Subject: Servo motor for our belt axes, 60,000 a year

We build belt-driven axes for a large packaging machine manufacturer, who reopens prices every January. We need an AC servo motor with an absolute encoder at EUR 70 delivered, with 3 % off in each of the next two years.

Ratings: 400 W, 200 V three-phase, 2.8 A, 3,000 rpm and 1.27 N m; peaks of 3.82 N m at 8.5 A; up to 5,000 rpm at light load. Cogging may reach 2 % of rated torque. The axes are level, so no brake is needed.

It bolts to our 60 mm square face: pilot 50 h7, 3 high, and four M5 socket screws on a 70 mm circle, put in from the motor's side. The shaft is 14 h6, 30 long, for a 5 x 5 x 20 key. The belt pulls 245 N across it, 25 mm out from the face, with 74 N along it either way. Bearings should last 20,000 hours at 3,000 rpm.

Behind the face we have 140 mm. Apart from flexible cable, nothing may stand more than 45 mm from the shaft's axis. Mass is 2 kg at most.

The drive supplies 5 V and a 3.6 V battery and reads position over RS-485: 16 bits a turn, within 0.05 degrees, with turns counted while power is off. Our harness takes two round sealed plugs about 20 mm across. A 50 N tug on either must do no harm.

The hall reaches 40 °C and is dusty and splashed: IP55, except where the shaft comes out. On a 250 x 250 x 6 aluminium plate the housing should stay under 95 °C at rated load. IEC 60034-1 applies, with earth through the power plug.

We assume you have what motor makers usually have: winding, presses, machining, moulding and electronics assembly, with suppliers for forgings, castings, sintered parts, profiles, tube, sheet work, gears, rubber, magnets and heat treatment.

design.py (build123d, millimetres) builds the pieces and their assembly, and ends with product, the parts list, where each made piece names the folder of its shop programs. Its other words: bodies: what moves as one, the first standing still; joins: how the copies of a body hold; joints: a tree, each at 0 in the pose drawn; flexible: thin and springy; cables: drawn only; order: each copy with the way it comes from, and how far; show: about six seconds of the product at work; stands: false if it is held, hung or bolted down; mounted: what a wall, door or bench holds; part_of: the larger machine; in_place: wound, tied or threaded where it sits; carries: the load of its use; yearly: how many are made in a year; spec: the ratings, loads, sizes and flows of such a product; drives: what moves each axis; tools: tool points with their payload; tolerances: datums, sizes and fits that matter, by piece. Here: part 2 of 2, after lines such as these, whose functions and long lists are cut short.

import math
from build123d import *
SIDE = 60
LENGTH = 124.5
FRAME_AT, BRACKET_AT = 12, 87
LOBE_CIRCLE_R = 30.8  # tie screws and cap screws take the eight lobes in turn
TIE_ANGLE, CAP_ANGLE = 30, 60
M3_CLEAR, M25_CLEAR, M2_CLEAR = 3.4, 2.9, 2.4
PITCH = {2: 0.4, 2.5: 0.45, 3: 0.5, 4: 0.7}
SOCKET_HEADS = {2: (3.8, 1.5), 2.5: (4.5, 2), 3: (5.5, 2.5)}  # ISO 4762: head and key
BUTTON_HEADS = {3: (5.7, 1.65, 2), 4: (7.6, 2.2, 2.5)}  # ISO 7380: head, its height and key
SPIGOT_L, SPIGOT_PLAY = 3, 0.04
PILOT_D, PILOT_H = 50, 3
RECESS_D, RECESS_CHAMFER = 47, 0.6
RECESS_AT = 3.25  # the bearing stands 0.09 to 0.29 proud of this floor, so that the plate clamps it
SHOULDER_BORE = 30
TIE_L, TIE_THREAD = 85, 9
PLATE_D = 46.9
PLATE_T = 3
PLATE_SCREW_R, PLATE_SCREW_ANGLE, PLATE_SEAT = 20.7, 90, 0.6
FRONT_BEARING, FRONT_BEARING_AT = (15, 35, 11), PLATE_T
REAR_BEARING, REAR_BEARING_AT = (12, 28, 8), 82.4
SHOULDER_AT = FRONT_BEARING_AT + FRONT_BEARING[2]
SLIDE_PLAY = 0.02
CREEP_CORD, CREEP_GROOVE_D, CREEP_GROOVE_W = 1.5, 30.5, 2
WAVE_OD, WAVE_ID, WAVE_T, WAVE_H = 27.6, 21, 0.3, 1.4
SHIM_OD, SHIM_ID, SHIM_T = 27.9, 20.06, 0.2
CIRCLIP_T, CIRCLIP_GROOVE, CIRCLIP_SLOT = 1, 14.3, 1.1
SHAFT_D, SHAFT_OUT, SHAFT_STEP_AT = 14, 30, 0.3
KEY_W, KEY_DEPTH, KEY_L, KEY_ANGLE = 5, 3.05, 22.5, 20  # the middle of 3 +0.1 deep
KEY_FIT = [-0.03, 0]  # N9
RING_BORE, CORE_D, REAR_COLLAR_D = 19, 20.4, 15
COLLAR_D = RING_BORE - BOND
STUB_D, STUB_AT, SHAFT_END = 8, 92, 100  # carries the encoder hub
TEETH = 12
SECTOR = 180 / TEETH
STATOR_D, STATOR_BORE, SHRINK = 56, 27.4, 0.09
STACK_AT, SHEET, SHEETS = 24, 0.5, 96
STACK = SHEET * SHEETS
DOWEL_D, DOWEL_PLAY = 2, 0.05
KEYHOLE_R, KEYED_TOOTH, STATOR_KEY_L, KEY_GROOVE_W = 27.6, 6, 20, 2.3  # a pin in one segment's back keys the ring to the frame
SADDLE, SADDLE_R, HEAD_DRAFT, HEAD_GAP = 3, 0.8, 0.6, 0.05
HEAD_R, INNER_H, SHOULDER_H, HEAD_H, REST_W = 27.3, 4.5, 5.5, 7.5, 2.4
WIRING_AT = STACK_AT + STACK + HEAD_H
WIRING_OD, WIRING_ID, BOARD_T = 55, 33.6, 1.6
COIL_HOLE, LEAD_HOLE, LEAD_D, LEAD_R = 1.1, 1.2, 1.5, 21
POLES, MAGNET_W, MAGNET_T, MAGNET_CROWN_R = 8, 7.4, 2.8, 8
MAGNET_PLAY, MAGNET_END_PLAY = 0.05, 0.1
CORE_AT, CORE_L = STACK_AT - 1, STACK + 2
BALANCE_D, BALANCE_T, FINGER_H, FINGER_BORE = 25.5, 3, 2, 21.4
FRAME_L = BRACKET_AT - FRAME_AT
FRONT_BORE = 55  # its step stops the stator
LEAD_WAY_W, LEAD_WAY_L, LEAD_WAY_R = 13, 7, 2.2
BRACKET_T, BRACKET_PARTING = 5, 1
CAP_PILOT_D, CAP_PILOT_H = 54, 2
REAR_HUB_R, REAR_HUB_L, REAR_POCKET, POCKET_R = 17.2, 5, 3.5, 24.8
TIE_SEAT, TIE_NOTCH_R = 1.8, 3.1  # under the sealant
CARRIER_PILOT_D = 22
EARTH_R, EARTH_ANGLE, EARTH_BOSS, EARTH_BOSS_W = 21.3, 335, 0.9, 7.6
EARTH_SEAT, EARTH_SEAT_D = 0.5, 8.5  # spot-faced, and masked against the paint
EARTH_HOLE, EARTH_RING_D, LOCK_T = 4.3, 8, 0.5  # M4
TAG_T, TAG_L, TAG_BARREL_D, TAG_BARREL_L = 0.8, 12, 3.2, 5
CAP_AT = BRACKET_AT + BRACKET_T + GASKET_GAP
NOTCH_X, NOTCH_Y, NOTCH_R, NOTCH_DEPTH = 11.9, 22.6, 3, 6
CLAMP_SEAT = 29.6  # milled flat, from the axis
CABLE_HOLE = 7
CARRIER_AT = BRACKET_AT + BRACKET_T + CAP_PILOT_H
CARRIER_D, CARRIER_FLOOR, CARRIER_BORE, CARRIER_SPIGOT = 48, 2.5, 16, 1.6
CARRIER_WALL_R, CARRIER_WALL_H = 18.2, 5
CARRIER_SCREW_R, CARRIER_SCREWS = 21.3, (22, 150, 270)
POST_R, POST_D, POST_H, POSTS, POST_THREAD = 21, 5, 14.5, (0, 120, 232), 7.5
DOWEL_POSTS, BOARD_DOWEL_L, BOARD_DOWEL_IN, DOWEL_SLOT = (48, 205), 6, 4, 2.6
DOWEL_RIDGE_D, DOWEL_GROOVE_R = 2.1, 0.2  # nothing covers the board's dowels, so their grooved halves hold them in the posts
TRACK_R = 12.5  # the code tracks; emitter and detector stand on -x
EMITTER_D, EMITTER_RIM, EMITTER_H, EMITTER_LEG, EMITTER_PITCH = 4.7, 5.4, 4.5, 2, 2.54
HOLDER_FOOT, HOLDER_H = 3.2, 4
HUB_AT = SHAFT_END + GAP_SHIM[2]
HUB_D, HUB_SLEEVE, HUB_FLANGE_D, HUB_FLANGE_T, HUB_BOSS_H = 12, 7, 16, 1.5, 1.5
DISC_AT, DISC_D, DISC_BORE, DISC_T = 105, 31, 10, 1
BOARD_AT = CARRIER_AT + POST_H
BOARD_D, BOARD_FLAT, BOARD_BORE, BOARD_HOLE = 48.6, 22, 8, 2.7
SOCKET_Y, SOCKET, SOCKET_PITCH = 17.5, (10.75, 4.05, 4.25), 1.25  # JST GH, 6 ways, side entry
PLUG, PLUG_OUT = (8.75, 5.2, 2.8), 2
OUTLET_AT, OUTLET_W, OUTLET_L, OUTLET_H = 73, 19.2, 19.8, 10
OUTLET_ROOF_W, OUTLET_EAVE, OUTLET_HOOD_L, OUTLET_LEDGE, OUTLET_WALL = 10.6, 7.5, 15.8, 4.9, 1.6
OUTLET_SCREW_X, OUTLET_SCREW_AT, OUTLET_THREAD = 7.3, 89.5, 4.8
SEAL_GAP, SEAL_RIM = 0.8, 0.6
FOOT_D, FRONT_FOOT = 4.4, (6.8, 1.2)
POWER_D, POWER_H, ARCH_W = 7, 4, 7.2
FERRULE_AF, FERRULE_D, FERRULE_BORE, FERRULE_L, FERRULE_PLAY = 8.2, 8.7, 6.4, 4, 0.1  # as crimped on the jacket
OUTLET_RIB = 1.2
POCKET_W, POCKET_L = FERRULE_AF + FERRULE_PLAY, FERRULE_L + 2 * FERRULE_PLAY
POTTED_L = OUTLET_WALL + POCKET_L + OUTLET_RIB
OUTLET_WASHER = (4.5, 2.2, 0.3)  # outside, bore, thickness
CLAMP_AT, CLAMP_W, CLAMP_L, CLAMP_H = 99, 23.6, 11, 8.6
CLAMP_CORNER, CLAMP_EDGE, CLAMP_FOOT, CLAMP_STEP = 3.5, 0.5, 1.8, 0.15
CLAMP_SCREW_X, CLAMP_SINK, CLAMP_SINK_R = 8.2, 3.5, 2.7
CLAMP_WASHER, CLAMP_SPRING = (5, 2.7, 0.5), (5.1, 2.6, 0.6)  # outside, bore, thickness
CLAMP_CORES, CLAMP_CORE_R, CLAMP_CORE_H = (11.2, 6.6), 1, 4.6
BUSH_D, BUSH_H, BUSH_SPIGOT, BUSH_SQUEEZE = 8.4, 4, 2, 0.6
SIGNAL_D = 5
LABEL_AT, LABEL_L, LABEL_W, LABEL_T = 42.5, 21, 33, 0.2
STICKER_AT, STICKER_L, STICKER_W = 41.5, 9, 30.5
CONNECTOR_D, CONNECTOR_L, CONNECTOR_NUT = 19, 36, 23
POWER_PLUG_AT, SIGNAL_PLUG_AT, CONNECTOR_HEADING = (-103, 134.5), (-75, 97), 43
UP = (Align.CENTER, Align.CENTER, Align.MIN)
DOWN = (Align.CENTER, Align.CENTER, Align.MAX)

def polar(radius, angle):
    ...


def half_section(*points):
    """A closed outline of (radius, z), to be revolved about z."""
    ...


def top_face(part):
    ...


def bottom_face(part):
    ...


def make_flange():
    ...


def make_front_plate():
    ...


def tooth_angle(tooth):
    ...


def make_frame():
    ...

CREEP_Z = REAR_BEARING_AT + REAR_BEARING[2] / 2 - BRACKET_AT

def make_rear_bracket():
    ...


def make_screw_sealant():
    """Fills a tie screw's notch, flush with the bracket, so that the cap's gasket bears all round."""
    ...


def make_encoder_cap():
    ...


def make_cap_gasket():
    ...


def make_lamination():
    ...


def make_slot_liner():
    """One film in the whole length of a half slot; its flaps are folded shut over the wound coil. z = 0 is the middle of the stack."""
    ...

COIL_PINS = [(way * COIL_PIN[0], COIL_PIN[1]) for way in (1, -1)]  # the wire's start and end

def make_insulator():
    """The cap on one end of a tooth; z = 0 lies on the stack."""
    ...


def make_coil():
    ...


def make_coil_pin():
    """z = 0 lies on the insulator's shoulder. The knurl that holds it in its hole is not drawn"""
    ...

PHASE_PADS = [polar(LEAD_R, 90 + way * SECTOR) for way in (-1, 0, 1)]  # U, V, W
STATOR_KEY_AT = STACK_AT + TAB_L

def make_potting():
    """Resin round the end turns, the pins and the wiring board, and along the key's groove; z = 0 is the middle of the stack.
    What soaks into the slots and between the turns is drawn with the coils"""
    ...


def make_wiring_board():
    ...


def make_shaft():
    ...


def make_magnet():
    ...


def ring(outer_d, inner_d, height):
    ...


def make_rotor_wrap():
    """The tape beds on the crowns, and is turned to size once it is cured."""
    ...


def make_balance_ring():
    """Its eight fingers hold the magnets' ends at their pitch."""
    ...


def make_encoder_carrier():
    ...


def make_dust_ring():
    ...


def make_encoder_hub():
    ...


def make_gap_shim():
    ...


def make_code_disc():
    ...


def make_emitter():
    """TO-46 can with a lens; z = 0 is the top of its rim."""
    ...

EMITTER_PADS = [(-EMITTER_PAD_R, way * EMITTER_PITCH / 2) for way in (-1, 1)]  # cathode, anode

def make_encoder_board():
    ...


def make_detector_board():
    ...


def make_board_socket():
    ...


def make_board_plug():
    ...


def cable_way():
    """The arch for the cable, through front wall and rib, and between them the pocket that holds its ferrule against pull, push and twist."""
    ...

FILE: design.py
def outlet_room():
    """The hollow of the power outlet."""
    inner_w, roof, bay = OUTLET_W - 2 * OUTLET_WALL, OUTLET_H - OUTLET_WALL, (OUTLET_W - POCKET_W) / 2 - OUTLET_WALL - OUTLET_RIB
    with BuildPart() as room:
        for width, start, end in ((inner_w, POTTED_L, OUTLET_HOOD_L - 3), (OUTLET_ROOF_W - 2 * OUTLET_WALL, OUTLET_L / 2, OUTLET_HOOD_L - OUTLET_WALL)):
            with BuildSketch():
                with Locations((0, (start + end) / 2)):
                    RectangleRounded(width, end - start, 0.6)
            extrude(amount=roof, taper=1)
        with BuildSketch():
            with Locations((0, OUTLET_WALL + POCKET_L / 2)), GridLocations(inner_w - bay, 0, 2, 1):
                RectangleRounded(bay, POCKET_L, 0.8)
        extrude(amount=roof, taper=1)
        extrude(shoulders(OUTLET_WALL), amount=-OUTLET_L, mode=Mode.SUBTRACT)
        with BuildSketch():
            with Locations((0, OUTLET_L - OUTLET_WALL)):
                RectangleRounded(OUTLET_ROOF_W - 2, OUTLET_L / 2, 0.6, align=(Align.CENTER, Align.MAX))
        extrude(amount=OUTLET_LEDGE - OUTLET_WALL, taper=1)
        add(cable_way())
    return room.part


def shoulders(inset):
    """The two slopes of the outlet's roof, as seen from the front."""
    with BuildSketch(Plane.XZ) as slopes:
        for way in (1, -1):
            with BuildLine():
                Polyline((way * (OUTLET_ROOF_W / 2 - inset / 4), OUTLET_H - inset), (way * (OUTLET_W / 2 - inset / 4), OUTLET_EAVE - inset),
                         (way * (OUTLET_W / 2 - inset / 4), OUTLET_H - inset), close=True)
            make_face()
    return slopes.sketch


OUTLET_SCREWS = [(way * OUTLET_SCREW_X, OUTLET_SCREW_AT - OUTLET_AT) for way in (-1, 1)]
FRONT_FEET = [(way * FRONT_FOOT[0], OUTLET_WALL / 2) for way in (-1, 1)]


def make_power_outlet():
    with BuildPart() as outlet:
        with BuildSketch():
            RectangleRounded(OUTLET_W, OUTLET_L, 0.8, align=(Align.CENTER, Align.MIN))
        extrude(amount=OUTLET_H, taper=1)
        extrude(shoulders(0), amount=OUTLET_L, dir=(0, 1, 0), mode=Mode.SUBTRACT)
        # ledge and corner notches for the screws
        with BuildSketch(Plane.XY.offset(OUTLET_LEDGE)):
            with Locations((0, OUTLET_HOOD_L)):
                Rectangle(2 * OUTLET_W, OUTLET_L, align=(Align.CENTER, Align.MIN))
            with Locations(*[(x + math.copysign(2, x), y + 2) for x, y in OUTLET_SCREWS]):
                RectangleRounded(8.7, 8.7, 1.5)
        extrude(amount=OUTLET_H - OUTLET_LEDGE, taper=-1, mode=Mode.SUBTRACT)
        add(outlet_room(), mode=Mode.SUBTRACT)
        # feet carry the screws' force through the bed of sealant
        with Locations(*FRONT_FEET):
            Cylinder(FRONT_FOOT[1] / 2, SEAL_GAP, align=DOWN)
        with Locations(*OUTLET_SCREWS):
            Cylinder(FOOT_D / 2, SEAL_GAP, align=DOWN)
            with Locations((0, 0, -SEAL_GAP)):
                Cone(M2_CLEAR / 2 + 0.07, M2_CLEAR / 2, SEAL_GAP + OUTLET_LEDGE, align=UP, mode=Mode.SUBTRACT)
    return outlet.part


def ferrule_outline():
    """Seen along the cable."""
    with BuildSketch() as outline:
        RegularPolygon(FERRULE_AF / 2, 6, major_radius=False, rotation=30)
        Circle(FERRULE_D / 2, mode=Mode.INTERSECT)
    return outline.sketch


def make_ferrule():
    with BuildPart() as ferrule:
        extrude(ferrule_outline(), amount=FERRULE_L / 2, both=True)
        Cylinder(FERRULE_BORE / 2, FERRULE_L, mode=Mode.SUBTRACT)
    return ferrule.part


IN_POCKET = Location(Plane.XZ.offset(-OUTLET_WALL - POCKET_L / 2)) * Pos(0, POWER_H)


def make_outlet_sealant():
    """The outlet's bed, with a bead along its front and sides, and the filling round the cable's jacket; z = 0 is the outlet's underside."""
    with BuildPart() as sealant:
        add(cable_way())
        Box(OUTLET_W, POTTED_L, OUTLET_H, align=(Align.CENTER, Align.MIN, Align.MIN), mode=Mode.INTERSECT)
        with BuildSketch(Plane.XZ), Locations((0, POWER_H)):
            Circle(POWER_D / 2)
        extrude(amount=-POTTED_L, mode=Mode.SUBTRACT)
        with BuildSketch():
            with Locations((0, -SEAL_RIM)):
                RectangleRounded(OUTLET_W + 2 * SEAL_RIM, OUTLET_L + SEAL_RIM, 1.5, align=(Align.CENTER, Align.MIN))
            with Locations((0, BRACKET_AT - OUTLET_AT)):
                RectangleRounded(LEAD_WAY_W - 1, LEAD_WAY_L, 1, align=(Align.CENTER, Align.MAX), mode=Mode.SUBTRACT)
            with Locations(*OUTLET_SCREWS):
                Circle(FOOT_D / 2, mode=Mode.SUBTRACT)
            with Locations(*FRONT_FEET):
                Circle(FRONT_FOOT[1] / 2, mode=Mode.SUBTRACT)
        extrude(amount=-SEAL_GAP)
        with Locations(IN_POCKET):
            Box(POCKET_W + 1, FERRULE_D + 0.2, POCKET_L, mode=Mode.SUBTRACT)
    return sealant.part


def make_cable_clamp():
    floor = CLAMP_H - CLAMP_SINK
    with BuildPart() as clamp:
        with BuildSketch():
            RectangleRounded(CLAMP_W, CLAMP_L, CLAMP_CORNER)
        extrude(amount=CLAMP_FOOT, taper=1)
        with BuildSketch(Plane.XY.offset(CLAMP_FOOT)):
            RectangleRounded(CLAMP_W - 2 * CLAMP_STEP, CLAMP_L - 2 * CLAMP_STEP, CLAMP_CORNER - CLAMP_STEP)
        extrude(amount=CLAMP_H - CLAMP_FOOT, taper=HEAD_DRAFT)
        fillet(top_face(clamp).edges(), CLAMP_EDGE)
        # pocket for the grommet, and a flared mouth for the cable
        revolve(half_section((0, 0), (BUSH_D / 2, 0), (BUSH_D / 2 - 0.2, BUSH_H), (SIGNAL_D / 2 + 0.4, BUSH_H), (SIGNAL_D / 2 + 0.7, BUSH_H + 1.5),
                             (BUSH_D / 2 + 0.1, CLAMP_H), (0, CLAMP_H)), Axis.Z, mode=Mode.SUBTRACT)
        with BuildSketch(Plane.XY.offset(floor)):
            for way in (1, -1):
                with Locations((way * CLAMP_SCREW_X, 0)):
                    Circle(CLAMP_SINK_R)
                    Rectangle(CLAMP_L / 2 + 1, 3.6, rotation=-90 + way * 48, align=(Align.MIN, Align.CENTER))
        extrude(amount=CLAMP_SINK, taper=-1, mode=Mode.SUBTRACT)
        with GridLocations(2 * CLAMP_SCREW_X, 0, 2, 1):
            Cone(M25_CLEAR / 2 + 0.06, M25_CLEAR / 2, floor, align=UP, mode=Mode.SUBTRACT)
        with GridLocations(*CLAMP_CORES, 2, 2):
            Cone(CLAMP_CORE_R, CLAMP_CORE_R - 0.1, CLAMP_CORE_H, align=UP, mode=Mode.SUBTRACT)
    return clamp.part


def make_clamp_grommet():
    bore_r, high = SIGNAL_D / 2, BUSH_H + BUSH_SQUEEZE
    with BuildPart() as grommet:
        revolve(half_section((bore_r, -BUSH_SPIGOT), (CABLE_HOLE / 2 - 0.1, -BUSH_SPIGOT), (CABLE_HOLE / 2, 0), (BUSH_D / 2, 0),
                             (BUSH_D / 2 - 0.2, high), (bore_r, high)), Axis.Z)
    return grommet.part


def foil(width, length, corner):
    with BuildPart() as label:
        with BuildSketch():
            RectangleRounded(width, length, corner)
        extrude(amount=LABEL_T)
    return label.part


def make_rating_label():
    return foil(LABEL_W, LABEL_L, 1.2)


def make_serial_label():
    return foil(STICKER_W, STICKER_L, 0.8)


# ---------------------------------------------------------------- standard parts
def make_cable_plug(cable_d, pins):
    """Round sealed plug; the cable enters at z = 0."""
    r = CONNECTOR_D / 2
    with BuildPart() as plug:
        Cylinder(r, CONNECTOR_L, align=UP)
        fillet(bottom_face(plug).edges(), 3)
        fillet(top_face(plug).edges(), 0.8)
        revolve(half_section((r + 0.1, CONNECTOR_NUT - 0.5), (r - 0.6, CONNECTOR_NUT), (r + 0.1, CONNECTOR_NUT + 0.5)), Axis.Z, mode=Mode.SUBTRACT)
        Cylinder(cable_d / 2, 3, align=UP, mode=Mode.SUBTRACT)
        with BuildSketch(Plane.XY.offset(CONNECTOR_L)):  # keyed mouth and pins
            Circle(r - 2.5)
            with Locations((0, r - 2.5)):
                Rectangle(2, 2.5, mode=Mode.SUBTRACT)
            with PolarLocations(3.5, pins, 45):
                Circle(0.7, mode=Mode.SUBTRACT)
        extrude(amount=-9, mode=Mode.SUBTRACT)
    return plug.part


def make_bearing_ring(bearing, outer):
    # seals, cage and balls are drawn solid with the outer ring
    bore, outside, width = bearing
    land, ball_r = bore + 0.32 * (outside - bore), 0.15 * (outside - bore)
    with BuildPart() as part:
        add(ring(outside, land + 0.5, width) if outer else ring(land, bore, width))
        with Locations((0, 0, width / 2)):
            Torus((bore + outside) / 4, ball_r if outer else ball_r + SLIDE_PLAY, mode=Mode.ADD if outer else Mode.SUBTRACT)
    return part.part


def make_wave_washer():
    def wave(radius):
        rise = (WAVE_H - WAVE_T) / 2
        return Edge.make_spline([(*polar(radius, a), rise + rise * math.cos(math.radians(3 * a))) for a in range(0, 360, 10)], periodic=True)

    with BuildPart() as washer:
        extrude(Face.make_surface_from_curves(wave(WAVE_ID / 2), wave(WAVE_OD / 2)), amount=WAVE_T, dir=(0, 0, 1))
    return washer.part


def make_shim():
    return ring(SHIM_OD, SHIM_ID, SHIM_T)


def make_circlip():
    inner, lug, back, gap = CIRCLIP_GROOVE / 2, 3.6, 2.2, 3.3
    with BuildPart() as clip:
        with BuildSketch():
            with Locations((0, 0.2 * back)):
                Circle(inner + 0.8 * back)
            Rectangle(gap + 6.8, inner + lug, align=(Align.CENTER, Align.MAX))
            Circle(inner + lug, mode=Mode.INTERSECT)
            Circle(inner, mode=Mode.SUBTRACT)
            Rectangle(gap, 2 * inner, align=(Align.CENTER, Align.MAX), mode=Mode.SUBTRACT)
            with Locations((-gap, -8.4), (gap, -8.4)):
                Circle(0.85, mode=Mode.SUBTRACT)
        extrude(amount=CIRCLIP_T)
    return clip.part


def make_creep_ring():
    with BuildPart() as o_ring:
        Torus((REAR_BEARING[1] + CREEP_CORD) / 2, CREEP_CORD / 2)
    return o_ring.part


def make_dowel(length):
    """ISO 2338."""
    with BuildPart() as dowel:
        Cylinder(DOWEL_D / 2, length, align=UP)
        chamfer(dowel.edges().filter_by(GeomType.CIRCLE), DOWEL_D / 10)
    return dowel.part


def make_grooved_dowel():
    """DIN 1474, as driven in: three grooves deepen from the tip to the middle, where their ridges are pressed back by the hole."""
    with BuildPart() as dowel:
        add(make_dowel(BOARD_DOWEL_L))
        with PolarLocations(DOWEL_D / 2, 3):
            Cone(DOWEL_GROOVE_R / 4, DOWEL_GROOVE_R, BOARD_DOWEL_L / 2, align=UP, mode=Mode.SUBTRACT)
    return dowel.part


def make_earth_tag():
    """DIN 46234 4-1; the wire leaves along x."""
    with BuildPart() as tag:
        with BuildSketch():
            Circle(EARTH_RING_D / 2)
            Rectangle(TAG_L - 1, TAG_BARREL_D - 0.4, align=(Align.MIN, Align.CENTER))
            Circle(EARTH_HOLE / 2, mode=Mode.SUBTRACT)
        extrude(amount=TAG_T)
        with BuildSketch(Plane.YZ.offset(TAG_L)), Locations((0, TAG_BARREL_D / 2 - 0.05)):
            Circle(TAG_BARREL_D / 2)
        extrude(amount=-TAG_BARREL_L)
        with BuildSketch(Plane.YZ.offset(TAG_L)), Locations((0, TAG_BARREL_D / 2 - 0.05)):
            Circle(TAG_BARREL_D / 2 - TAG_T)
        extrude(amount=-TAG_BARREL_L, mode=Mode.SUBTRACT)
    return tag.part


def make_lock_washer():
    """DIN 6797 A, as pressed flat."""
    with BuildPart() as washer:
        add(ring(EARTH_RING_D, EARTH_HOLE, LOCK_T))
        with PolarLocations(EARTH_RING_D / 2, 8):
            Box(2, 1.3, LOCK_T, align=UP, mode=Mode.SUBTRACT)
    return washer.part


def make_outlet_washer():
    return ring(*OUTLET_WASHER)


def make_clamp_washer():
    return ring(*CLAMP_WASHER)


def make_spring_washer():
    """DIN 127 B, as pressed flat."""
    with BuildPart() as washer:
        add(ring(*CLAMP_SPRING))
        Box(0.3, *CLAMP_SPRING[::2], align=(Align.CENTER, Align.MIN, Align.MIN), mode=Mode.SUBTRACT)
    return washer.part


def make_socket_screw(d, length):
    """ISO 4762."""
    head_d, key = SOCKET_HEADS[d]
    with BuildPart() as screw:
        Cylinder(head_d / 2, d, align=UP)
        chamfer(top_face(screw).edges(), d / 10)
        Cylinder(d / 2, length, align=DOWN)
        chamfer(bottom_face(screw).edges(), d / 8)
        with BuildSketch(Plane.XY.offset(d)):
            RegularPolygon(key / 2, 6, major_radius=False)
        extrude(amount=-0.55 * d, mode=Mode.SUBTRACT)
    return screw.part


def make_button_screw(d, length):
    """ISO 7380."""
    head_d, high, key = BUTTON_HEADS[d]
    rim, crown, tip = (head_d / 2, 0.15 * high), (0.4 * d, high), 0.12 * d
    with BuildPart() as screw:
        with BuildSketch(Plane.XZ):
            with BuildLine():
                Polyline(crown, (0, high), (0, -length), (d / 2 - tip, -length), (d / 2, tip - length), (d / 2, 0), (head_d / 2, 0), rim)
                RadiusArc(rim, crown, -1.1 * d)
            make_face()
        revolve(axis=Axis.Z)
        with BuildSketch(Plane.XY.offset(high)):
            RegularPolygon(key / 2, 6, major_radius=False)
        extrude(amount=-2 / 3 * high, mode=Mode.SUBTRACT)
    return screw.part


def make_pan_screw():
    """ISO 7045 M2.5 x 8."""
    with BuildPart() as screw:
        Cylinder(2.5, 2.1, align=UP)
        fillet(top_face(screw).edges(), 1.15)
        Cylinder(1.25, 8, align=DOWN)
        chamfer(bottom_face(screw).edges(), 0.3)
        with BuildSketch(Plane.XY.offset(2.1)):
            Rectangle(2.6, 0.6)
            Rectangle(0.6, 2.6)
        extrude(amount=-1.3, mode=Mode.SUBTRACT)
    return screw.part


# ---------------------------------------------------------------- places
MOTOR = Location(Plane((0, 0, SIDE / 2), x_dir=(-1, 0, 0), z_dir=(0, 1, 0)))
FLIP = Rot(0, 180, 0)


def at(z, radius=0, angle=0):
    """A place on the motor: z from the mounting face, radius and angle about the axis."""
    return MOTOR * Pos(*polar(radius, angle), z)


def on_rotor(z):
    return at(z) * Rot(0, 0, KEY_ANGLE)


def on_tooth(tooth, z):
    return at(z) * Rot(0, 0, tooth_angle(tooth) - 90)


def on_floor(place):
    return Location(Plane((*place, CONNECTOR_D / 2), z_dir=(*polar(1, CONNECTOR_HEADING), 0)))


TAG_SPAN = 2 * math.degrees(math.asin(TAG_L / 2 / EARTH_R))  # the barrel's mouth lies on the same circle as the screw
TAG_AT = BRACKET_AT - EARTH_SEAT - LOCK_T
OUTLET = Pos(0, OUTLET_AT, SIDE + SEAL_GAP)
BOARD_TOP = BOARD_AT + BOARD_T
HOLDER_AT = CARRIER_AT + CARRIER_FLOOR + HOLDER_FOOT
CLAMP_Z = SIDE / 2 + CLAMP_SEAT
CLAMP_SCREWS = [Pos(way * CLAMP_SCREW_X, CLAMP_AT, CLAMP_Z + CLAMP_H - CLAMP_SINK) for way in (-1, 1)]

if __name__ == "__main__":
    lamination, insulator, coil, magnet, balance_ring = make_lamination(), make_insulator(), make_coil(), make_magnet(), make_balance_ring()
    pan_screw, tie_screw, cap_screw = make_pan_screw(), make_socket_screw(3, TIE_L), make_button_screw(3, 35)
    slot_liner, terminal_pin, board_dowel = make_slot_liner(), make_coil_pin(), make_grooved_dowel()
    outlet_washer, clamp_washer, spring_washer = make_outlet_washer(), make_clamp_washer(), make_spring_washer()
    outlet_screw, clamp_screw, screw_sealant = make_socket_screw(2, 10), make_socket_screw(2.5, 10), make_screw_sealant()
    assembly = Compound(children=[
        at(0) * make_flange(),  # Flange-1
        at(0) * make_front_plate(),  # Front plate-1
        *[at(PLATE_SEAT, PLATE_SCREW_R, PLATE_SCREW_ANGLE + 120 * k) * FLIP * pan_screw for k in range(3)],  # Plate screw
        at(FRAME_AT) * make_frame(),  # Frame-1
        at(BRACKET_AT) * make_rear_bracket(),  # Rear bracket-1
        *[at(BRACKET_AT + TIE_SEAT, LOBE_CIRCLE_R, TIE_ANGLE + 90 * k) * tie_screw for k in range(4)],  # Tie screw
        *[at(BRACKET_AT) * Rot(0, 0, 90 * k) * screw_sealant for k in range(4)],  # Screw sealant
        at(BRACKET_AT + BRACKET_T) * make_cap_gasket(),  # Cap gasket-1
        at(CAP_AT) * make_encoder_cap(),  # Encoder cap-1
        *[at(LENGTH - NOTCH_DEPTH, LOBE_CIRCLE_R, CAP_ANGLE + 90 * k) * cap_screw for k in range(4)],  # Cap screw
        *[on_tooth(tooth, STACK_AT + SHEET * k) * lamination for tooth in range(TEETH) for k in range(SHEETS)],  # Stator lamination
        *[on_tooth(tooth, z) * turn * insulator for tooth in range(TEETH) for z, turn in ((STACK_AT, FLIP), (STACK_AT + STACK, Rot()))],  # Insulator
        *[on_tooth(tooth, STACK_AT + STACK / 2) * turn * slot_liner for tooth in range(TEETH) for turn in (FLIP, Rot())],  # Slot liner
        *[on_tooth(tooth, STACK_AT + STACK + SHOULDER_H) * Pos(*pin) * terminal_pin for tooth in range(TEETH) for pin in COIL_PINS],  # Coil pin
        at(STATOR_KEY_AT, KEYHOLE_R, tooth_angle(KEYED_TOOTH)) * make_dowel(STATOR_KEY_L),  # Stator key-1
        *[on_tooth(tooth, STACK_AT + STACK / 2) * coil for tooth in range(TEETH)],  # Stator coil
        at(STACK_AT + STACK / 2) * make_potting(),  # Stator potting-1
        at(WIRING_AT) * make_wiring_board(),  # Wiring board-1
        at(TAG_AT, EARTH_R, EARTH_ANGLE) * make_lock_washer(),  # Earth washer-1
        at(TAG_AT, EARTH_R, EARTH_ANGLE) * Rot(0, 0, EARTH_ANGLE - 90 + TAG_SPAN / 2) * FLIP * make_earth_tag(),  # Earth tag-1
        at(TAG_AT - TAG_T, EARTH_R, EARTH_ANGLE) * FLIP * make_button_screw(4, 8),  # Earth screw-1
        on_rotor(0) * make_shaft(),  # Shaft-1
        *[on_rotor(CORE_AT + MAGNET_END_PLAY) * Rot(0, 0, 360 / POLES * k) * magnet for k in range(POLES)],  # Rotor magnet
        on_rotor(CORE_AT + MAGNET_END_PLAY) * make_rotor_wrap(),  # Rotor wrap-1
        *[on_rotor(z) * turn * balance_ring for z, turn in ((CORE_AT - BALANCE_T, Rot()), (CORE_AT + CORE_L + BALANCE_T, FLIP))],  # Balance ring
        on_rotor(FRONT_BEARING_AT) * make_bearing_ring(FRONT_BEARING, False),  # Front bearing inner ring-1
        at(FRONT_BEARING_AT) * make_bearing_ring(FRONT_BEARING, True),  # Front bearing outer ring-1
        on_rotor(FRONT_BEARING_AT - CIRCLIP_T) * make_circlip(),  # Circlip-1
        on_rotor(REAR_BEARING_AT) * make_bearing_ring(REAR_BEARING, False),  # Rear bearing inner ring-1
        at(REAR_BEARING_AT) * make_bearing_ring(REAR_BEARING, True),  # Rear bearing outer ring-1
        at(REAR_BEARING_AT + REAR_BEARING[2]) * make_wave_washer(),  # Wave washer-1
        at(BRACKET_AT + BRACKET_T - SHIM_T) * make_shim(),  # Shim-1
        at(BRACKET_AT + CREEP_Z) * make_creep_ring(),  # Bearing O-ring-1
        at(CARRIER_AT) * make_encoder_carrier(),  # Encoder carrier-1
        *[at(CARRIER_AT + CARRIER_FLOOR, CARRIER_SCREW_R, angle) * pan_screw for angle in CARRIER_SCREWS],  # Carrier screw
        *[at(BOARD_AT - BOARD_DOWEL_IN, POST_R, angle) * board_dowel for angle in DOWEL_POSTS],  # Board dowel
        at(CARRIER_AT + CARRIER_FLOOR) * make_dust_ring(),  # Dust ring-1
        at(HOLDER_AT, TRACK_R, 180) * make_emitter(),  # Emitter-1
        on_rotor(SHAFT_END) * make_gap_shim(),  # Gap shim-1
        on_rotor(HUB_AT) * make_encoder_hub(),  # Encoder hub-1
        on_rotor(DISC_AT) * make_code_disc(),  # Encoder disc-1
        on_rotor(DISC_AT + HUB_BOSS_H) * make_socket_screw(3, 12),  # Hub screw-1
        at(BOARD_AT) * make_encoder_board(),  # Encoder board-1
        at(BOARD_AT, TRACK_R, 180) * FLIP * make_detector_board(),  # Detector board-1
        *[at(BOARD_TOP, POST_R, angle) * pan_screw for angle in POSTS],  # Board screw
        at(BOARD_TOP, SOCKET_Y, 90) * make_board_socket(),  # Board socket-1
        at(BOARD_TOP, SOCKET_Y, 90) * make_board_plug(),  # Board plug-1
        OUTLET * make_outlet_sealant(),  # Outlet sealant-1
        OUTLET * make_power_outlet(),  # Power outlet-1
        OUTLET * IN_POCKET * make_ferrule(),  # Cable ferrule-1
        *[OUTLET * Pos(x, y, OUTLET_LEDGE) * outlet_washer for x, y in OUTLET_SCREWS],  # Outlet washer
        *[OUTLET * Pos(x, y, OUTLET_LEDGE + OUTLET_WASHER[2]) * outlet_screw for x, y in OUTLET_SCREWS],  # Outlet screw
        Pos(0, CLAMP_AT, CLAMP_Z) * make_clamp_grommet(),  # Clamp grommet-1
        Pos(0, CLAMP_AT, CLAMP_Z) * make_cable_clamp(),  # Cable clamp-1
        *[place * clamp_washer for place in CLAMP_SCREWS],  # Clamp washer
        *[place * Pos(0, 0, CLAMP_WASHER[2]) * spring_washer for place in CLAMP_SCREWS],  # Clamp spring washer
        *[place * Pos(0, 0, CLAMP_WASHER[2] + CLAMP_SPRING[2]) * clamp_screw for place in CLAMP_SCREWS],  # Clamp screw
        Pos(0, LABEL_AT, SIDE) * make_rating_label(),  # Rating label-1
        Pos(SIDE / 2, STICKER_AT, SIDE / 2) * Rot(0, 90, 0) * make_serial_label(),  # Serial label-1
        on_floor(POWER_PLUG_AT) * make_cable_plug(POWER_D, 4),  # Power plug-1
        on_floor(SIGNAL_PLUG_AT) * make_cable_plug(SIGNAL_D, 7),  # Encoder plug-1
    ])


# ---------------------------------------------------------------- product
REARWARD, FORWARD, UPWARD, DOWNWARD = [0, 1, 0], [0, -1, 0], [0, 0, 1], [0, 0, -1]
ACROSS = [1, 0, 0]


def spot(x, y, z):
    """A point in the motor's own coordinates, as the product's frame has it."""
    return [round(v, 3) for v in (MOTOR * Pos(x, y, z)).position]


def toward(angle):
    """A direction across the motor's axis, as the product's frame has it."""
    x, y = polar(1, angle)
    return [round(-x, 4), 0, round(y, 4)]


def copies(name, count):
    return [f"{name}-{k + 1}" for k in range(count)]


def of_tooth(name, tooth, count=2):
    return copies(name, count * TEETH)[count * tooth:count * (tooth + 1)]


def sheets_of(tooth):
    return of_tooth("Stator lamination", tooth, SHEETS)


def put(names, way, travel):
    return {"put": [names] if isinstance(names, str) else names, "from": way, "travel": travel}


def cable(d, finish, *points):
    return {"d": d, "finish": finish, "through": [["housing", list(point), list(way)] for point, way in points]}


def segment_steps(tooth):
    front_cap, rear_cap = of_tooth("Insulator", tooth)
    return [*[put(name, REARWARD, 2) for name in sheets_of(tooth)],
            *([put("Stator key-1", FORWARD, 25)] if tooth == KEYED_TOOTH else []),
            put(front_cap, FORWARD, 10), put(rear_cap, REARWARD, 10), put(of_tooth("Coil pin", tooth), REARWARD, 8),
            *[put(name, toward(tooth_angle(tooth) + turn), 8) for name, turn in zip(of_tooth("Slot liner", tooth), (90, -90))],
            {"put": [f"Stator coil-{tooth + 1}"], "in_place": "wound"}]


def onto_neighbour(group, tooth):
    """Square to the joint between this segment and the one before it."""
    return put(group, toward(tooth_angle(tooth) - SECTOR + 90), 35)


def phase_lead(finish, core, pad):
    """From the end of the jacket, in two quarter turns through the frame, into the wiring board."""
    angle, board = math.degrees(math.atan2(pad[1] - core[1], pad[0] - core[0])), WIRING_AT + BOARD_T
    crest = board + 3 * LEAD_D
    (x0, y0), (x1, y1) = polar(crest - JACKET_END, angle), polar(crest - board, angle)
    return cable(LEAD_D, finish, (spot(*core, JACKET_END), REARWARD), (spot(core[0] + x0, core[1] + y0, crest), toward(angle)),
                 (spot(pad[0] - x1, pad[1] - y1, crest), toward(angle)), (spot(*pad, board), FORWARD))


def earth_lead(core):
    """The longest core, and so the last to be strained: through the frame and round the bracket's hub, into the tag's barrel."""
    z, mouth = TAG_AT - TAG_BARREL_D / 2, EARTH_ANGLE + TAG_SPAN
    return cable(LEAD_D, "green plastic", (spot(*core, JACKET_END), REARWARD), (spot(3.2, 29.6, z), toward(-66)), (spot(5.4, 24.8, z), toward(-62)),
                 (spot(*polar(EARTH_R + 1, 60), z), toward(-33)), (spot(*polar(EARTH_R + 0.7, 35), z), toward(-55)),
                 (spot(*polar(EARTH_R, mouth), z), toward(mouth - 90 - TAG_SPAN / 2)))


def signal_lead(finish, pin):
    """From the end of the jacket, along the cap's wall and round the board's flat, into the plug."""
    core_x, core_z = (2.5 - pin) * 0.6, 0.65 * (-1) ** pin
    x, z, y, bend = (2.5 - pin) * SOCKET_PITCH, BOARD_TOP + SOCKET[2] / 2, BOARD_D / 2 + 0.4, 3
    return cable(0.9, finish, (spot(core_x, y + bend, CLAMP_AT + core_z), DOWNWARD), (spot(x, y, CLAMP_AT + core_z + bend), REARWARD),
                 (spot(x, y, z - bend), REARWARD), (spot(x, SOCKET_Y + SOCKET[1] / 2 + PLUG_OUT, z), DOWNWARD))


def emitter_lead(finish, pad):
    low, bend = HOLDER_AT - EMITTER_LEG - 0.2, 2
    return cable(0.6, finish, (spot(-TRACK_R - 0.2, pad[1], low), ACROSS), (spot(pad[0] + bend, pad[1], low), ACROSS),
                 (spot(*pad, low + bend), REARWARD), (spot(*pad, BOARD_AT), REARWARD))


JACKET_END = OUTLET_AT + POTTED_L
POWER_Y = SIDE / 2 + SEAL_GAP + POWER_H
TOWARD_PLUG = [*polar(1, CONNECTOR_HEADING), 0]
ROTOR = ["Shaft-1", *copies("Rotor magnet", POLES), "Rotor wrap-1", *copies("Balance ring", 2), "Front bearing inner ring-1", "Rear bearing inner ring-1",
         "Circlip-1", "Gap shim-1", "Encoder hub-1", "Encoder disc-1", "Hub screw-1"]
BLACK, BLACK_PLASTIC, BLACK_STEEL, JACKET = "#3a3a3f paint", "#2e2e32 plastic", "blackened steel", "#35353a rubber"
PAN_SCREW, GENERAL = "ISO7045 M2.5x8", "ISO 2768-mK"
SEALANT = {"bought": "elastic adhesive sealant, black, for 120 C", "material": "polyurethane rubber", "finish": "black rubber"}

product = {
    "name": "AC servo motor 400 W with absolute encoder",
    "yearly": 60000,
    "pieces": {
        "Flange": {"folder": "flange", "material": "aluminium A380", "finish": "aluminium"},
        "Front plate": {"folder": "front_plate", "material": "aluminium A380", "finish": BLACK},
        "Frame": {"folder": "frame", "material": "aluminium 6063-T6", "finish": BLACK},
        "Rear bracket": {"folder": "rear_bracket", "material": "aluminium A380", "finish": BLACK},
        "Encoder cap": {"folder": "encoder_cap", "material": "aluminium A380", "finish": BLACK},
        "Cap gasket": {"folder": "cap_gasket", "material": "rubber NBR", "finish": "dark grey rubber"},
        "Stator lamination": {"folder": "stator_lamination", "material": "electrical steel M400-50A", "finish": "steel"},
        "Insulator": {"folder": "insulator", "material": "PBT-GF30 V0", "finish": "white plastic"},
        "Slot liner": {"bought": "slot insulation film 0.2 mm, polyester laminate, class F, on a roll 52.4 wide", "material": "PET", "finish": "#e8e4d4 plastic",
                       "grams": 0.42, "flexible": True},  # the winder cuts and creases it
        "Coil pin": {"bought": "terminal pin 0.8 x 7 with a knurled foot, tinned bronze, 10 A", "material": "phosphor bronze", "finish": "tinned", "grams": 0.03},
        "Stator key": {"bought": f"ISO2338 {DOWEL_D}x{STATOR_KEY_L}"},
        "Stator coil": {"bought": "enamelled copper wire 0.60 mm, grade 2, class F, 7.3 m, wound to 58 turns, 2.8 A, 3.5 W", "material": "copper", "finish": "copper",
                        "grams": 18.2},  # its turns are drawn as one solid
        "Stator potting": {"bought": "filled epoxy potting resin, class F", "material": "epoxy resin", "finish": "#8a5a2b plastic", "grams": 20},
        "Wiring board": {"folder": "wiring_board", "material": "FR4"},
        "Shaft": {"folder": "shaft", "material": "steel C45", "finish": "bright steel"},
        "Rotor magnet": {"bought": "crowned arc magnet, neodymium N45SH, 7.4 x 2.8 x 49.8, R10.25 inside, R8 outside", "material": "neodymium", "finish": "nickel", "grams": 7.6},
        "Rotor wrap": {"bought": "glass banding tape 0.25 mm, epoxy prepreg", "material": "glass fibre", "finish": "#d8cf9a plastic", "grams": 3.1},
        "Balance ring": {"folder": "balance_ring", "material": "aluminium 6061-T6", "finish": "aluminium"},  # the holes that balance each rotor are left out
        "Front bearing inner ring": {"bought": "BEARING 6202"},
        "Front bearing outer ring": {"bought": "BEARING 6202"},
        "Rear bearing inner ring": {"bought": "BEARING 6001"},
        "Rear bearing outer ring": {"bought": "BEARING 6001"},
        "Circlip": {"bought": "shaft circlip DIN 471 15 x 1, groove 14.3 x 1.1", "material": "spring steel", "finish": "blackened spring steel", "grams": 0.718, "flexible": True},
        "Wave washer": {"bought": "wave spring washer for bearing 6001, 27.6 x 21 x 0.3, free height 2.3, 48 N at 1.4", "material": "spring steel", "finish": "bright steel", "grams": 0.593, "flexible": True},
        "Shim": {"bought": "shim ring 20 x 28 x 0.2, steel, DIN 988", "material": "steel strip, cold rolled", "finish": "bright steel", "grams": 0.474},
        "Bearing O-ring": {"bought": "ORING 28x1.5", "finish": "black rubber"},
        "Gap shim": {"bought": "shim ring 4 x 8 x 0.5, steel, DIN 988", "material": "steel strip, cold rolled", "finish": "bright steel", "grams": 0.142},

        "Board dowel": {"bought": f"half-length grooved pin DIN 1474, {DOWEL_D} h9 x {BOARD_DOWEL_L}, {DOWEL_RIDGE_D} over its ridges", "material": "steel",
                        "finish": "bright steel", "grams": 0.14},
        "Encoder carrier": {"folder": "encoder_carrier", "material": "aluminium A380", "finish": "aluminium"},
        "Dust ring": {"folder": "dust_ring", "material": "PBT-GF30", "finish": "black plastic"},
        "Emitter": {"bought": "infrared LED 850 nm, TO-46 with collimating lens, 1.6 V 20 mA", "material": "steel", "finish": "gold", "grams": 0.3},
        "Encoder hub": {"folder": "encoder_hub", "material": "aluminium 6061-T6", "finish": "aluminium"},
        "Encoder disc": {"bought": "glass code disc 31 x 10 x 1 for a 16-bit absolute encoder", "material": "glass", "finish": "clear", "grams": 1.7},
        "Encoder board": {"folder": "encoder_board", "material": "FR4"},
        "Detector board": {"folder": "detector_board", "material": "FR4"},
        "Board socket": {"bought": "JST GH socket SM06B-GHS-TB, 6 ways, 50 V 1 A", "material": "PA6", "finish": "orange plastic", "grams": 0.2},
        "Board plug": {"bought": "JST GH plug GHR-06V-S, 6 ways, 50 V 1 A", "material": "PBT", "finish": "white plastic", "grams": 0.15},
        "Power outlet": {"folder": "power_outlet", "material": "PBT-GF30 V0", "finish": BLACK_PLASTIC},
        "Cable ferrule": {"bought": "crimp ferrule for 7 mm cable, tinned copper, 4 long, crimped to a hexagon of 8.2", "material": "copper", "finish": "tinned", "grams": 0.87},
        "Outlet sealant": {**SEALANT, "grams": 0.4},
        "Screw sealant": {**SEALANT, "grams": 0.06},
        "Cable clamp": {"folder": "cable_clamp", "material": "PBT-GF30 V0", "finish": BLACK_PLASTIC},
        "Clamp grommet": {"folder": "clamp_grommet", "material": "rubber NBR", "finish": "black rubber"},
        "Rating label": {"folder": "rating_label", "material": "PET", "finish": "white plastic"},
        "Serial label": {"folder": "serial_label", "material": "PET", "finish": "#3a3a3f plastic"},
        "Earth tag": {"bought": "crimp ring terminal DIN 46234 4-1, for M4", "material": "copper", "finish": "tinned", "grams": 0.6},
        "Earth washer": {"bought": "toothed lock washer DIN 6797 A 4.3", "material": "spring steel", "finish": "zinc steel", "grams": 0.1},
        "Outlet washer": {"bought": "small washer ISO 7092 for M2, captive on its screw", "material": "steel", "finish": BLACK_STEEL, "grams": 0.029},
        "Clamp washer": {"bought": "small washer ISO 7092 for M2.5, captive on its screw", "material": "steel", "finish": BLACK_STEEL, "grams": 0.055},
        "Clamp spring washer": {"bought": "spring washer DIN 127 B for M2.5, captive on its screw", "material": "spring steel", "finish": BLACK_STEEL, "grams": 0.07},
        "Power plug": {"bought": "round sealed cable plug, 3 poles and earth, 250 V 10 A, IP67", "material": "PA6", "finish": "#3d3d42 plastic", "grams": 18},
        "Encoder plug": {"bought": "round sealed cable plug, 7 poles, 60 V 2 A, IP67", "material": "PA6", "finish": "#3d3d42 plastic", "grams": 16},
        "Plate screw": {"bought": f"{PAN_SCREW}, thread lock", "finish": BLACK_STEEL},
        "Earth screw": {"bought": "ISO7380 M4x8, thread lock"},
        "Carrier screw": {"bought": f"{PAN_SCREW}, thread lock"},
        "Board screw": {"bought": f"{PAN_SCREW}, thread lock"},
        "Tie screw": {"bought": f"long socket cap screw M3 x {TIE_L}, class 12.9, thread lock", "material": "steel", "finish": BLACK_STEEL, "grams": 5.2,
                      "threads": [{"male": True, "d": 3, "pitch": PITCH[3], "from": [0, 0, 18 - TIE_L], "to": [0, 0, -TIE_L]}]},
        "Cap screw": {"bought": "ISO7380 M3x35, thread lock", "finish": BLACK_STEEL},
        "Hub screw": {"bought": "ISO4762 M3x12, thread lock"},
        "Outlet screw": {"bought": "ISO4762 M2x10, thread lock", "finish": BLACK_STEEL},
        "Clamp screw": {"bought": "ISO4762 M2.5x10, thread lock", "finish": BLACK_STEEL},
    },
    "bodies": {"housing": ["Frame-1"], "rotor": ROTOR},
    "joins": [
        # the strip's bonding varnish bakes each segment's sheets together
        *[[lower, upper, "glue"] for tooth in range(TEETH) for lower, upper in zip(sheets_of(tooth), sheets_of(tooth)[1:])],
        # the frame is shrunk over the ring of segments; when it is hot, key and resin carry the torque too; only the resin's bond is listed
        *[["Stator potting-1", name, "glue"] for name in ("Frame-1", "Stator key-1", "Wiring board-1")],
        *[[name, "Stator potting-1", "glue"] for name in copies("Stator coil", TEETH)],
        *[[pin, other, join] for tooth in range(TEETH) for pin in of_tooth("Coil pin", tooth)
          for other, join in ((of_tooth("Insulator", tooth)[1], "press"), (f"Stator coil-{tooth + 1}", "solder"), ("Wiring board-1", "solder"))],
        *[[f"Stator coil-{tooth + 1}", name, "tie"] for tooth in range(TEETH) for name in of_tooth("Insulator", tooth) + of_tooth("Slot liner", tooth)],
        *[[name, "Shaft-1", "glue"] for name in (*copies("Rotor magnet", POLES), *copies("Balance ring", 2))],
        *[["Rotor wrap-1", name, "glue"] for name in copies("Rotor magnet", POLES)],
        *[[name, "Shaft-1", "press"] for name in ("Front bearing inner ring-1", "Rear bearing inner ring-1")],
        ["Circlip-1", "Shaft-1", "snap"],
        *[[name, "Encoder carrier-1", "press"] for name in copies("Board dowel", 2)],
        ["Encoder disc-1", "Encoder hub-1", "glue"],
        ["Emitter-1", "Dust ring-1", "glue"],
        ["Dust ring-1", "Encoder carrier-1", "glue"],
        ["Detector board-1", "Encoder board-1", "solder"],
        ["Board socket-1", "Encoder board-1", "solder"],
        ["Board plug-1", "Board socket-1", "snap"],
        *[[name, "Rear bracket-1", "glue"] for name in copies("Screw sealant", 4)],
        *[["Outlet sealant-1", name, "glue"] for name in ("Power outlet-1", "Frame-1")],
        ["Rating label-1", "Frame-1", "glue"],
        ["Serial label-1", "Frame-1", "glue"],
    ],
    "joints": [{"name": "shaft", "type": "hinge", "on": "housing", "moves": "rotor", "at": spot(0, 0, FRONT_BEARING_AT), "axis": FORWARD}],
    "drives": [{"joint": "shaft", "by": ["Stator potting-1", "Rotor wrap-1"], "rated": 1.27, "peak": 3.82, "speed": 30000, "brake": False}],
    "tools": [{"on": "Shaft-1", "at": spot(0, 0, 5 - SHAFT_OUT), "payload_kg": 25}],  # it carries no payload, but bears 245 N across the shaft
    # Supply, all from the servo drive, which also holds the fuses, the overload trip, the dynamic brake and the stop circuit:
    #   200 V three-phase, 2.8 A, 8.5 A at peak: power plug, 4 x 20 AWG; U red, V white, W blue to the wiring board and its twelve coils
    #   earth, green: power plug to the tag on the rear bracket; bracket, frame and flange are drawn together on bare, turned faces
    #   5 V, 100 mA (red, black): encoder plug, 6 x 26 AWG, to the board's socket; the board makes 3.3 V for amplifiers, controller and line driver
    #   3.6 V backup battery, 0.1 mA (orange, white): the same cable; it keeps the turn count, and the board measures it and warns the drive
    #   RS-485 position data (light blue, grey): the same cable
    #   emitter, up to 20 mA: two leads from the encoder board, which sets the current so that the signals keep their height
    # The encoder cable's shield, and the slack that the cores have for soldering and plugging, are left out
    "cables": [
        cable(POWER_D, JACKET, (spot(0, POWER_Y, JACKET_END), FORWARD), (spot(0, POWER_Y, OUTLET_AT), FORWARD), ((-5, 50, 70.5), (-0.43, -0.87, 0.26)),
              ((-17, 35.5, 71), (-0.74, -0.62, -0.25)), ((-34, 26.5, 60), (-0.73, -0.17, -0.67)), ((-67, 24.5, 22.5), (-0.64, 0.14, -0.75)),
              ((-105.5, 50, 4.5), (-0.57, 0.82, -0.07)), ((-119.5, 82.5, 6), (-0.22, 0.97, 0.12)), ((-119, 110, 9), (0.31, 0.95, 0.06)),
              ((*POWER_PLUG_AT, CONNECTOR_D / 2), TOWARD_PLUG)),
        cable(SIGNAL_D, JACKET, ((0, CLAMP_AT, CLAMP_Z - BUSH_SPIGOT), UPWARD), ((0, CLAMP_AT, 62), UPWARD), ((0, 93, 75), (0.03, -0.73, 0.68)),
              ((4, 70.5, 84), (0.28, -0.95, 0.12)), ((8.5, 43, 88.5), (-0.18, -0.92, 0.34)), ((-2, 25, 93), (-0.69, -0.72, -0.03)),
              ((-19, 12, 85), (-0.71, -0.35, -0.61)), ((-43.5, 9, 59.5), (-0.68, 0.13, -0.72)), ((-70, 23, 30.5), (-0.58, 0.53, -0.62)),
              ((-86.5, 48, 13), (-0.34, 0.88, -0.33)), ((-88.5, 75, 8.5), (0.18, 0.98, 0)), ((*SIGNAL_PLUG_AT, CONNECTOR_D / 2), TOWARD_PLUG)),
        phase_lead("red plastic", (0.9, POWER_Y + 0.9), PHASE_PADS[0]),
        phase_lead("white plastic", (-0.9, POWER_Y - 0.7), PHASE_PADS[1]),
        phase_lead("blue plastic", (-0.9, POWER_Y + 0.9), PHASE_PADS[2]),
        earth_lead((0.9, POWER_Y - 0.7)),
        *[signal_lead(f"{colour} plastic", pin) for pin, colour in enumerate(("light blue", "grey", "white", "orange", "black", "red"))],
        *[emitter_lead(f"{colour} plastic", pad) for colour, pad in zip(("brown", "orange"), EMITTER_PADS)],
    ],
    "order": [
        *[{"group": f"segment {tooth + 1}", "steps": segment_steps(tooth)} for tooth in range(TEETH)],
        *[{"group": f"half ring {half + 1}", "steps": [onto_neighbour(f"@segment {tooth + 1}", tooth) for tooth in range(half * TEETH // 2, (half + 1) * TEETH // 2)]}
          for half in range(2)],
        # the ring is closed on a mandrel in its bore, which carries it into the hot frame, key to groove, and stays until the resin has set
        # the power cable goes on with the wiring board, before the resin, and its earth core with the tag; cables have no steps
        {"group": "wound core", "steps": [{"put": ["@half ring 1"]}, onto_neighbour("@half ring 2", TEETH // 2), put("Wiring board-1", REARWARD, 10)]},
        {"group": "stator", "steps": [{"put": ["Frame-1"]}, put("@wound core", REARWARD, 75), {"put": ["Stator potting-1"], "in_place": "poured"}]},
        {"group": "rotor", "steps": [
            {"put": ["Shaft-1"]},
            put("Balance ring-1", FORWARD, 55),
            *[put(f"Rotor magnet-{k + 1}", toward(KEY_ANGLE + 90 + 360 / POLES * k), 10) for k in range(POLES)],  # magnetised once the rotor is wrapped
            put("Balance ring-2", REARWARD, 32),
            {"put": ["Rotor wrap-1"], "in_place": "wound"},
            put(["Front bearing inner ring-1", "Front bearing outer ring-1"], FORWARD, 48),
            put("Circlip-1", FORWARD, 36)]},
        # the O-ring goes in after shim and wave washer, and keeps them in the seat
        {"group": "bracket", "steps": [{"put": ["Rear bracket-1"]}, put("Shim-1", FORWARD, 15), put("Wave washer-1", FORWARD, 15), put("Bearing O-ring-1", FORWARD, 10),
                                       put("Earth washer-1", FORWARD, 10), put("Earth tag-1", FORWARD, 10), put("Earth screw-1", FORWARD, 15)]},
        {"group": "carrier", "steps": [{"put": ["Encoder carrier-1"]}, put(copies("Board dowel", 2), REARWARD, 8)]},  # grooved half first
        {"group": "light source", "steps": [{"put": ["Dust ring-1"]}, put("Emitter-1", FORWARD, 12)]},
        {"group": "hub", "steps": [{"put": ["Encoder hub-1"]}, put("Gap shim-1", FORWARD, 10)]},  # picked by the height from the shaft's end to the posts
        {"group": "outlet", "steps": [{"put": ["Power outlet-1"]}, put("Cable ferrule-1", DOWNWARD, 12)]},
        {"group": "electronics", "steps": [{"put": ["Encoder board-1"]}, put("Detector board-1", FORWARD, 8), put("Board socket-1", REARWARD, 8)]},
        {"put": ["Flange-1"]},
        put("@rotor", FORWARD, 110),
        put("Front plate-1", FORWARD, 38),
        put(copies("Plate screw", 3), FORWARD, 15),
        put("@stator", REARWARD, 95),
        put(["Rear bearing inner ring-1", "Rear bearing outer ring-1"], REARWARD, 22),
        put("@bracket", REARWARD, 25),
        put(copies("Tie screw", 4), REARWARD, 95),
        {"put": copies("Screw sealant", 4), "in_place": "poured"},
        put("@carrier", REARWARD, 15),
        put(copies("Carrier screw", 3), REARWARD, 22),
        put("@light source", REARWARD, 18),
        put("@hub", REARWARD, 20),
        put("Hub screw-1", REARWARD, 18),
        put("Encoder disc-1", REARWARD, 10),  # under a camera its tracks are centred within 0.003 on the turning shaft, then the glue is cured by light
        put("@electronics", REARWARD, 10),  # at the final test its memory takes the disc's angle to the magnets, and the error over one turn
        put(copies("Board screw", 3), REARWARD, 15),
        put("Board plug-1", UPWARD, 15),  # clamp, grommet, cap and gasket already hang on its cable
        put("Cap gasket-1", REARWARD, 28),
        put("Encoder cap-1", REARWARD, 30),
        put(copies("Cap screw", 4), REARWARD, 45),
        put("Clamp grommet-1", UPWARD, 10),
        put("Cable clamp-1", UPWARD, 12),
        *[put(copies(name, 2), UPWARD, 18) for name in ("Clamp washer", "Clamp spring washer", "Clamp screw")],
        put("@outlet", UPWARD, 15),
        *[put(copies(name, 2), UPWARD, 18) for name in ("Outlet washer", "Outlet screw")],
        {"put": ["Outlet sealant-1"], "in_place": "poured"},  # injected under the cable and along the outlet's foot
        put("Rating label-1", UPWARD, 10),
        put("Serial label-1", ACROSS, 10),
        put(["Power plug-1", "Encoder plug-1"], UPWARD, 20),
    ],
    "show": [
        {"move": {"shaft": 90}, "seconds": 0.6}, {"move": {"shaft": 180}, "seconds": 0.6}, {"move": {"shaft": -90}, "seconds": 1},
        {"move": {"shaft": 1440}, "seconds": 2.8, "steady": True}, {"move": {"shaft": 1080}, "seconds": 1},
    ],
    "carries": [{"on": ["Shaft-1"], "newtons": 245}, {"on": ["Shaft-1"], "newtons": 74, "way": REARWARD}],
    # With these the wave washer is pressed in by 0.55 to 1.1, and a gap shim of 0.3 to 0.7 suits every motor.
    "tolerances": {
        "Flange": {"general": GENERAL, "datums": [[0, 27, 0], [PILOT_D / 2, 0, -PILOT_H / 2]], "features": [
            {"at": [PILOT_D / 2, 0, -PILOT_H / 2], "size": "h7", "ra": 1.6},
            {"at": [RECESS_D / 2, 0, 0], "size": "H9"},
            {"at": [FRONT_BEARING[1] / 2, 0, FRONT_BEARING_AT + 5], "size": "H7", "position": 0.03, "ra": 0.8},
            {"at": [(FRONT_BORE - SPIGOT_PLAY) / 2, 0, FRAME_AT + 2], "size": "h7", "position": 0.03},
            {"at": [PLATE_SCREW_R, 0, RECESS_AT], "place": 0.02},
            {"at": [SHOULDER_BORE / 2 + 1, 0, SHOULDER_AT], "place": 0.02},
            {"at": [0, 28.5, FRAME_AT], "place": 0.03}]},
        "Front plate": {"general": GENERAL, "datums": [[PLATE_SCREW_R, 0, PLATE_T], [PLATE_D / 2, 0, PLATE_T / 2]], "features": [
            {"at": [PLATE_D / 2, 0, PLATE_T / 2], "size": "h9"}]},
        "Frame": {"general": GENERAL, "datums": [[0, 28.5, 0], [STATOR_D / 2, 0, FRAME_L / 2]], "features": [
            {"at": [STATOR_D / 2, 0, FRAME_L / 2], "size": "H6", "ra": 1.6},
            {"at": [FRONT_BORE / 2, 0, 2], "size": "H7", "position": 0.03},
            {"at": [0, -29, FRAME_L], "place": 0.05}]},
        "Rear bracket": {"general": GENERAL, "datums": [[0, -28.5, 0], [(STATOR_D - SPIGOT_PLAY) / 2, 0, -SPIGOT_L / 2]], "features": [
            {"at": [(STATOR_D - SPIGOT_PLAY) / 2, 0, -SPIGOT_L / 2], "size": "h7"},
            *[{"at": [REAR_BEARING[1] / 2, 0, CREEP_Z + way * CREEP_GROOVE_W], "size": "H6", "position": 0.03, "ra": 0.8} for way in (-1, 1)],
            {"at": [CARRIER_PILOT_D / 2, 0, BRACKET_T + 1], "size": "H7", "position": 0.03},
            {"at": [CAP_PILOT_D / 2 - SPIGOT_PLAY, 0, BRACKET_T + 1], "size": "h8"},
            {"at": [CARRIER_PILOT_D / 2 + 1.5, 0, BRACKET_T], "place": 0.03},
            {"at": [REAR_HUB_R, 0, BRACKET_T + CAP_PILOT_H], "place": 0.03}]},
        "Encoder cap": {"general": GENERAL, "datums": [[0, -28.5, 0], [CAP_PILOT_D / 2, 0, 1.5]], "features": [
            {"at": [CAP_PILOT_D / 2, 0, 1.5], "size": "H8"}]},
        "Shaft": {"general": GENERAL, "datums": [[8.5, 0, SHOULDER_AT], [FRONT_BEARING[0] / 2, 0, FRONT_BEARING_AT + 5]], "features": [
            {"at": [SHAFT_D / 2, 0, -SHAFT_OUT / 2], "size": "h6", "position": 0.02, "ra": 0.8},
            {"at": [0, SHAFT_D / 2 - KEY_DEPTH / 2, KEY_L - SHAFT_OUT], "size": KEY_FIT, "position": 0.04},  # the keyway's width, N9
            {"at": [0, SHAFT_D / 2 - KEY_DEPTH, -SHAFT_OUT / 2], "place": 0.05},
            {"at": [FRONT_BEARING[0] / 2, 0, FRONT_BEARING_AT + 5], "size": "js5", "ra": 0.4},
            {"at": [CIRCLIP_GROOVE / 2 + 0.2, 0, FRONT_BEARING_AT - CIRCLIP_SLOT], "place": 0.03},
            *[{"at": [COLLAR_D / 2, 0, z], "size": "h8"} for z in (CORE_AT - 1, CORE_AT + CORE_L + 1)],
            {"at": [CORE_D / 2, 0, CORE_AT + CORE_L / 2], "size": "h8", "position": 0.05},
            {"at": [REAR_COLLAR_D / 2 - 0.7, 0, REAR_BEARING_AT], "place": 0.05},
            {"at": [REAR_BEARING[0] / 2, 0, REAR_BEARING_AT + 4], "size": "js5", "position": 0.02, "ra": 0.4},
            {"at": [(STUB_D - SLIDE_PLAY) / 2, 0, SHAFT_END - 4], "size": "h6", "position": 0.02},
            {"at": [STUB_D / 2 - 1.2, 0, SHAFT_END], "place": 0.05}]},
        "Balance ring": {"general": GENERAL, "datums": [[FINGER_BORE / 2, 0, BALANCE_T], [RING_BORE / 2, 0, 1]], "features": [
            {"at": [RING_BORE / 2, 0, 1], "size": "H8"}]},
        "Encoder carrier": {"general": GENERAL, "datums": [[CARRIER_WALL_R, 0, 0], [(CARRIER_PILOT_D - SPIGOT_PLAY) / 2, 0, -0.6]], "features": [
            {"at": [(CARRIER_PILOT_D - SPIGOT_PLAY) / 2, 0, -0.6], "size": "h7"},
            *[{"at": [*polar(POST_R + 2, angle), POST_H], "place": 0.03} for angle in POSTS],
            *[{"at": [*polar(POST_R, angle), POST_H - 2], "size": "H7", "position": 0.04} for angle in DOWEL_POSTS]]},
        "Encoder hub": {"general": GENERAL, "datums": [[STUB_D / 2 - 1, 0, 0], [STUB_D / 2, 0, -HUB_SLEEVE / 2]], "features": [
            {"at": [STUB_D / 2, 0, -HUB_SLEEVE / 2], "size": "H7"},
            {"at": [HUB_FLANGE_D / 2 - 1, 0, DISC_AT - HUB_AT], "place": 0.03}]},
    },
    "part_of": "machine axis with its servo drive",
    "stands": False,
    "mounted": ["Flange-1"],
    "spec": {
        "grams": 1700, "volts": 200, "watts": 400, "rpm": 3000, "ambient": 40,
        "ip": 55,  # but for the shaft's gap; the liquid gasket in the frame's two joints is not drawn
        "mates": [["Flange-1", "PCD 70"]],
        "loads": [{"joint": "shaft", "newton_metres": 3.82}],
    },
}
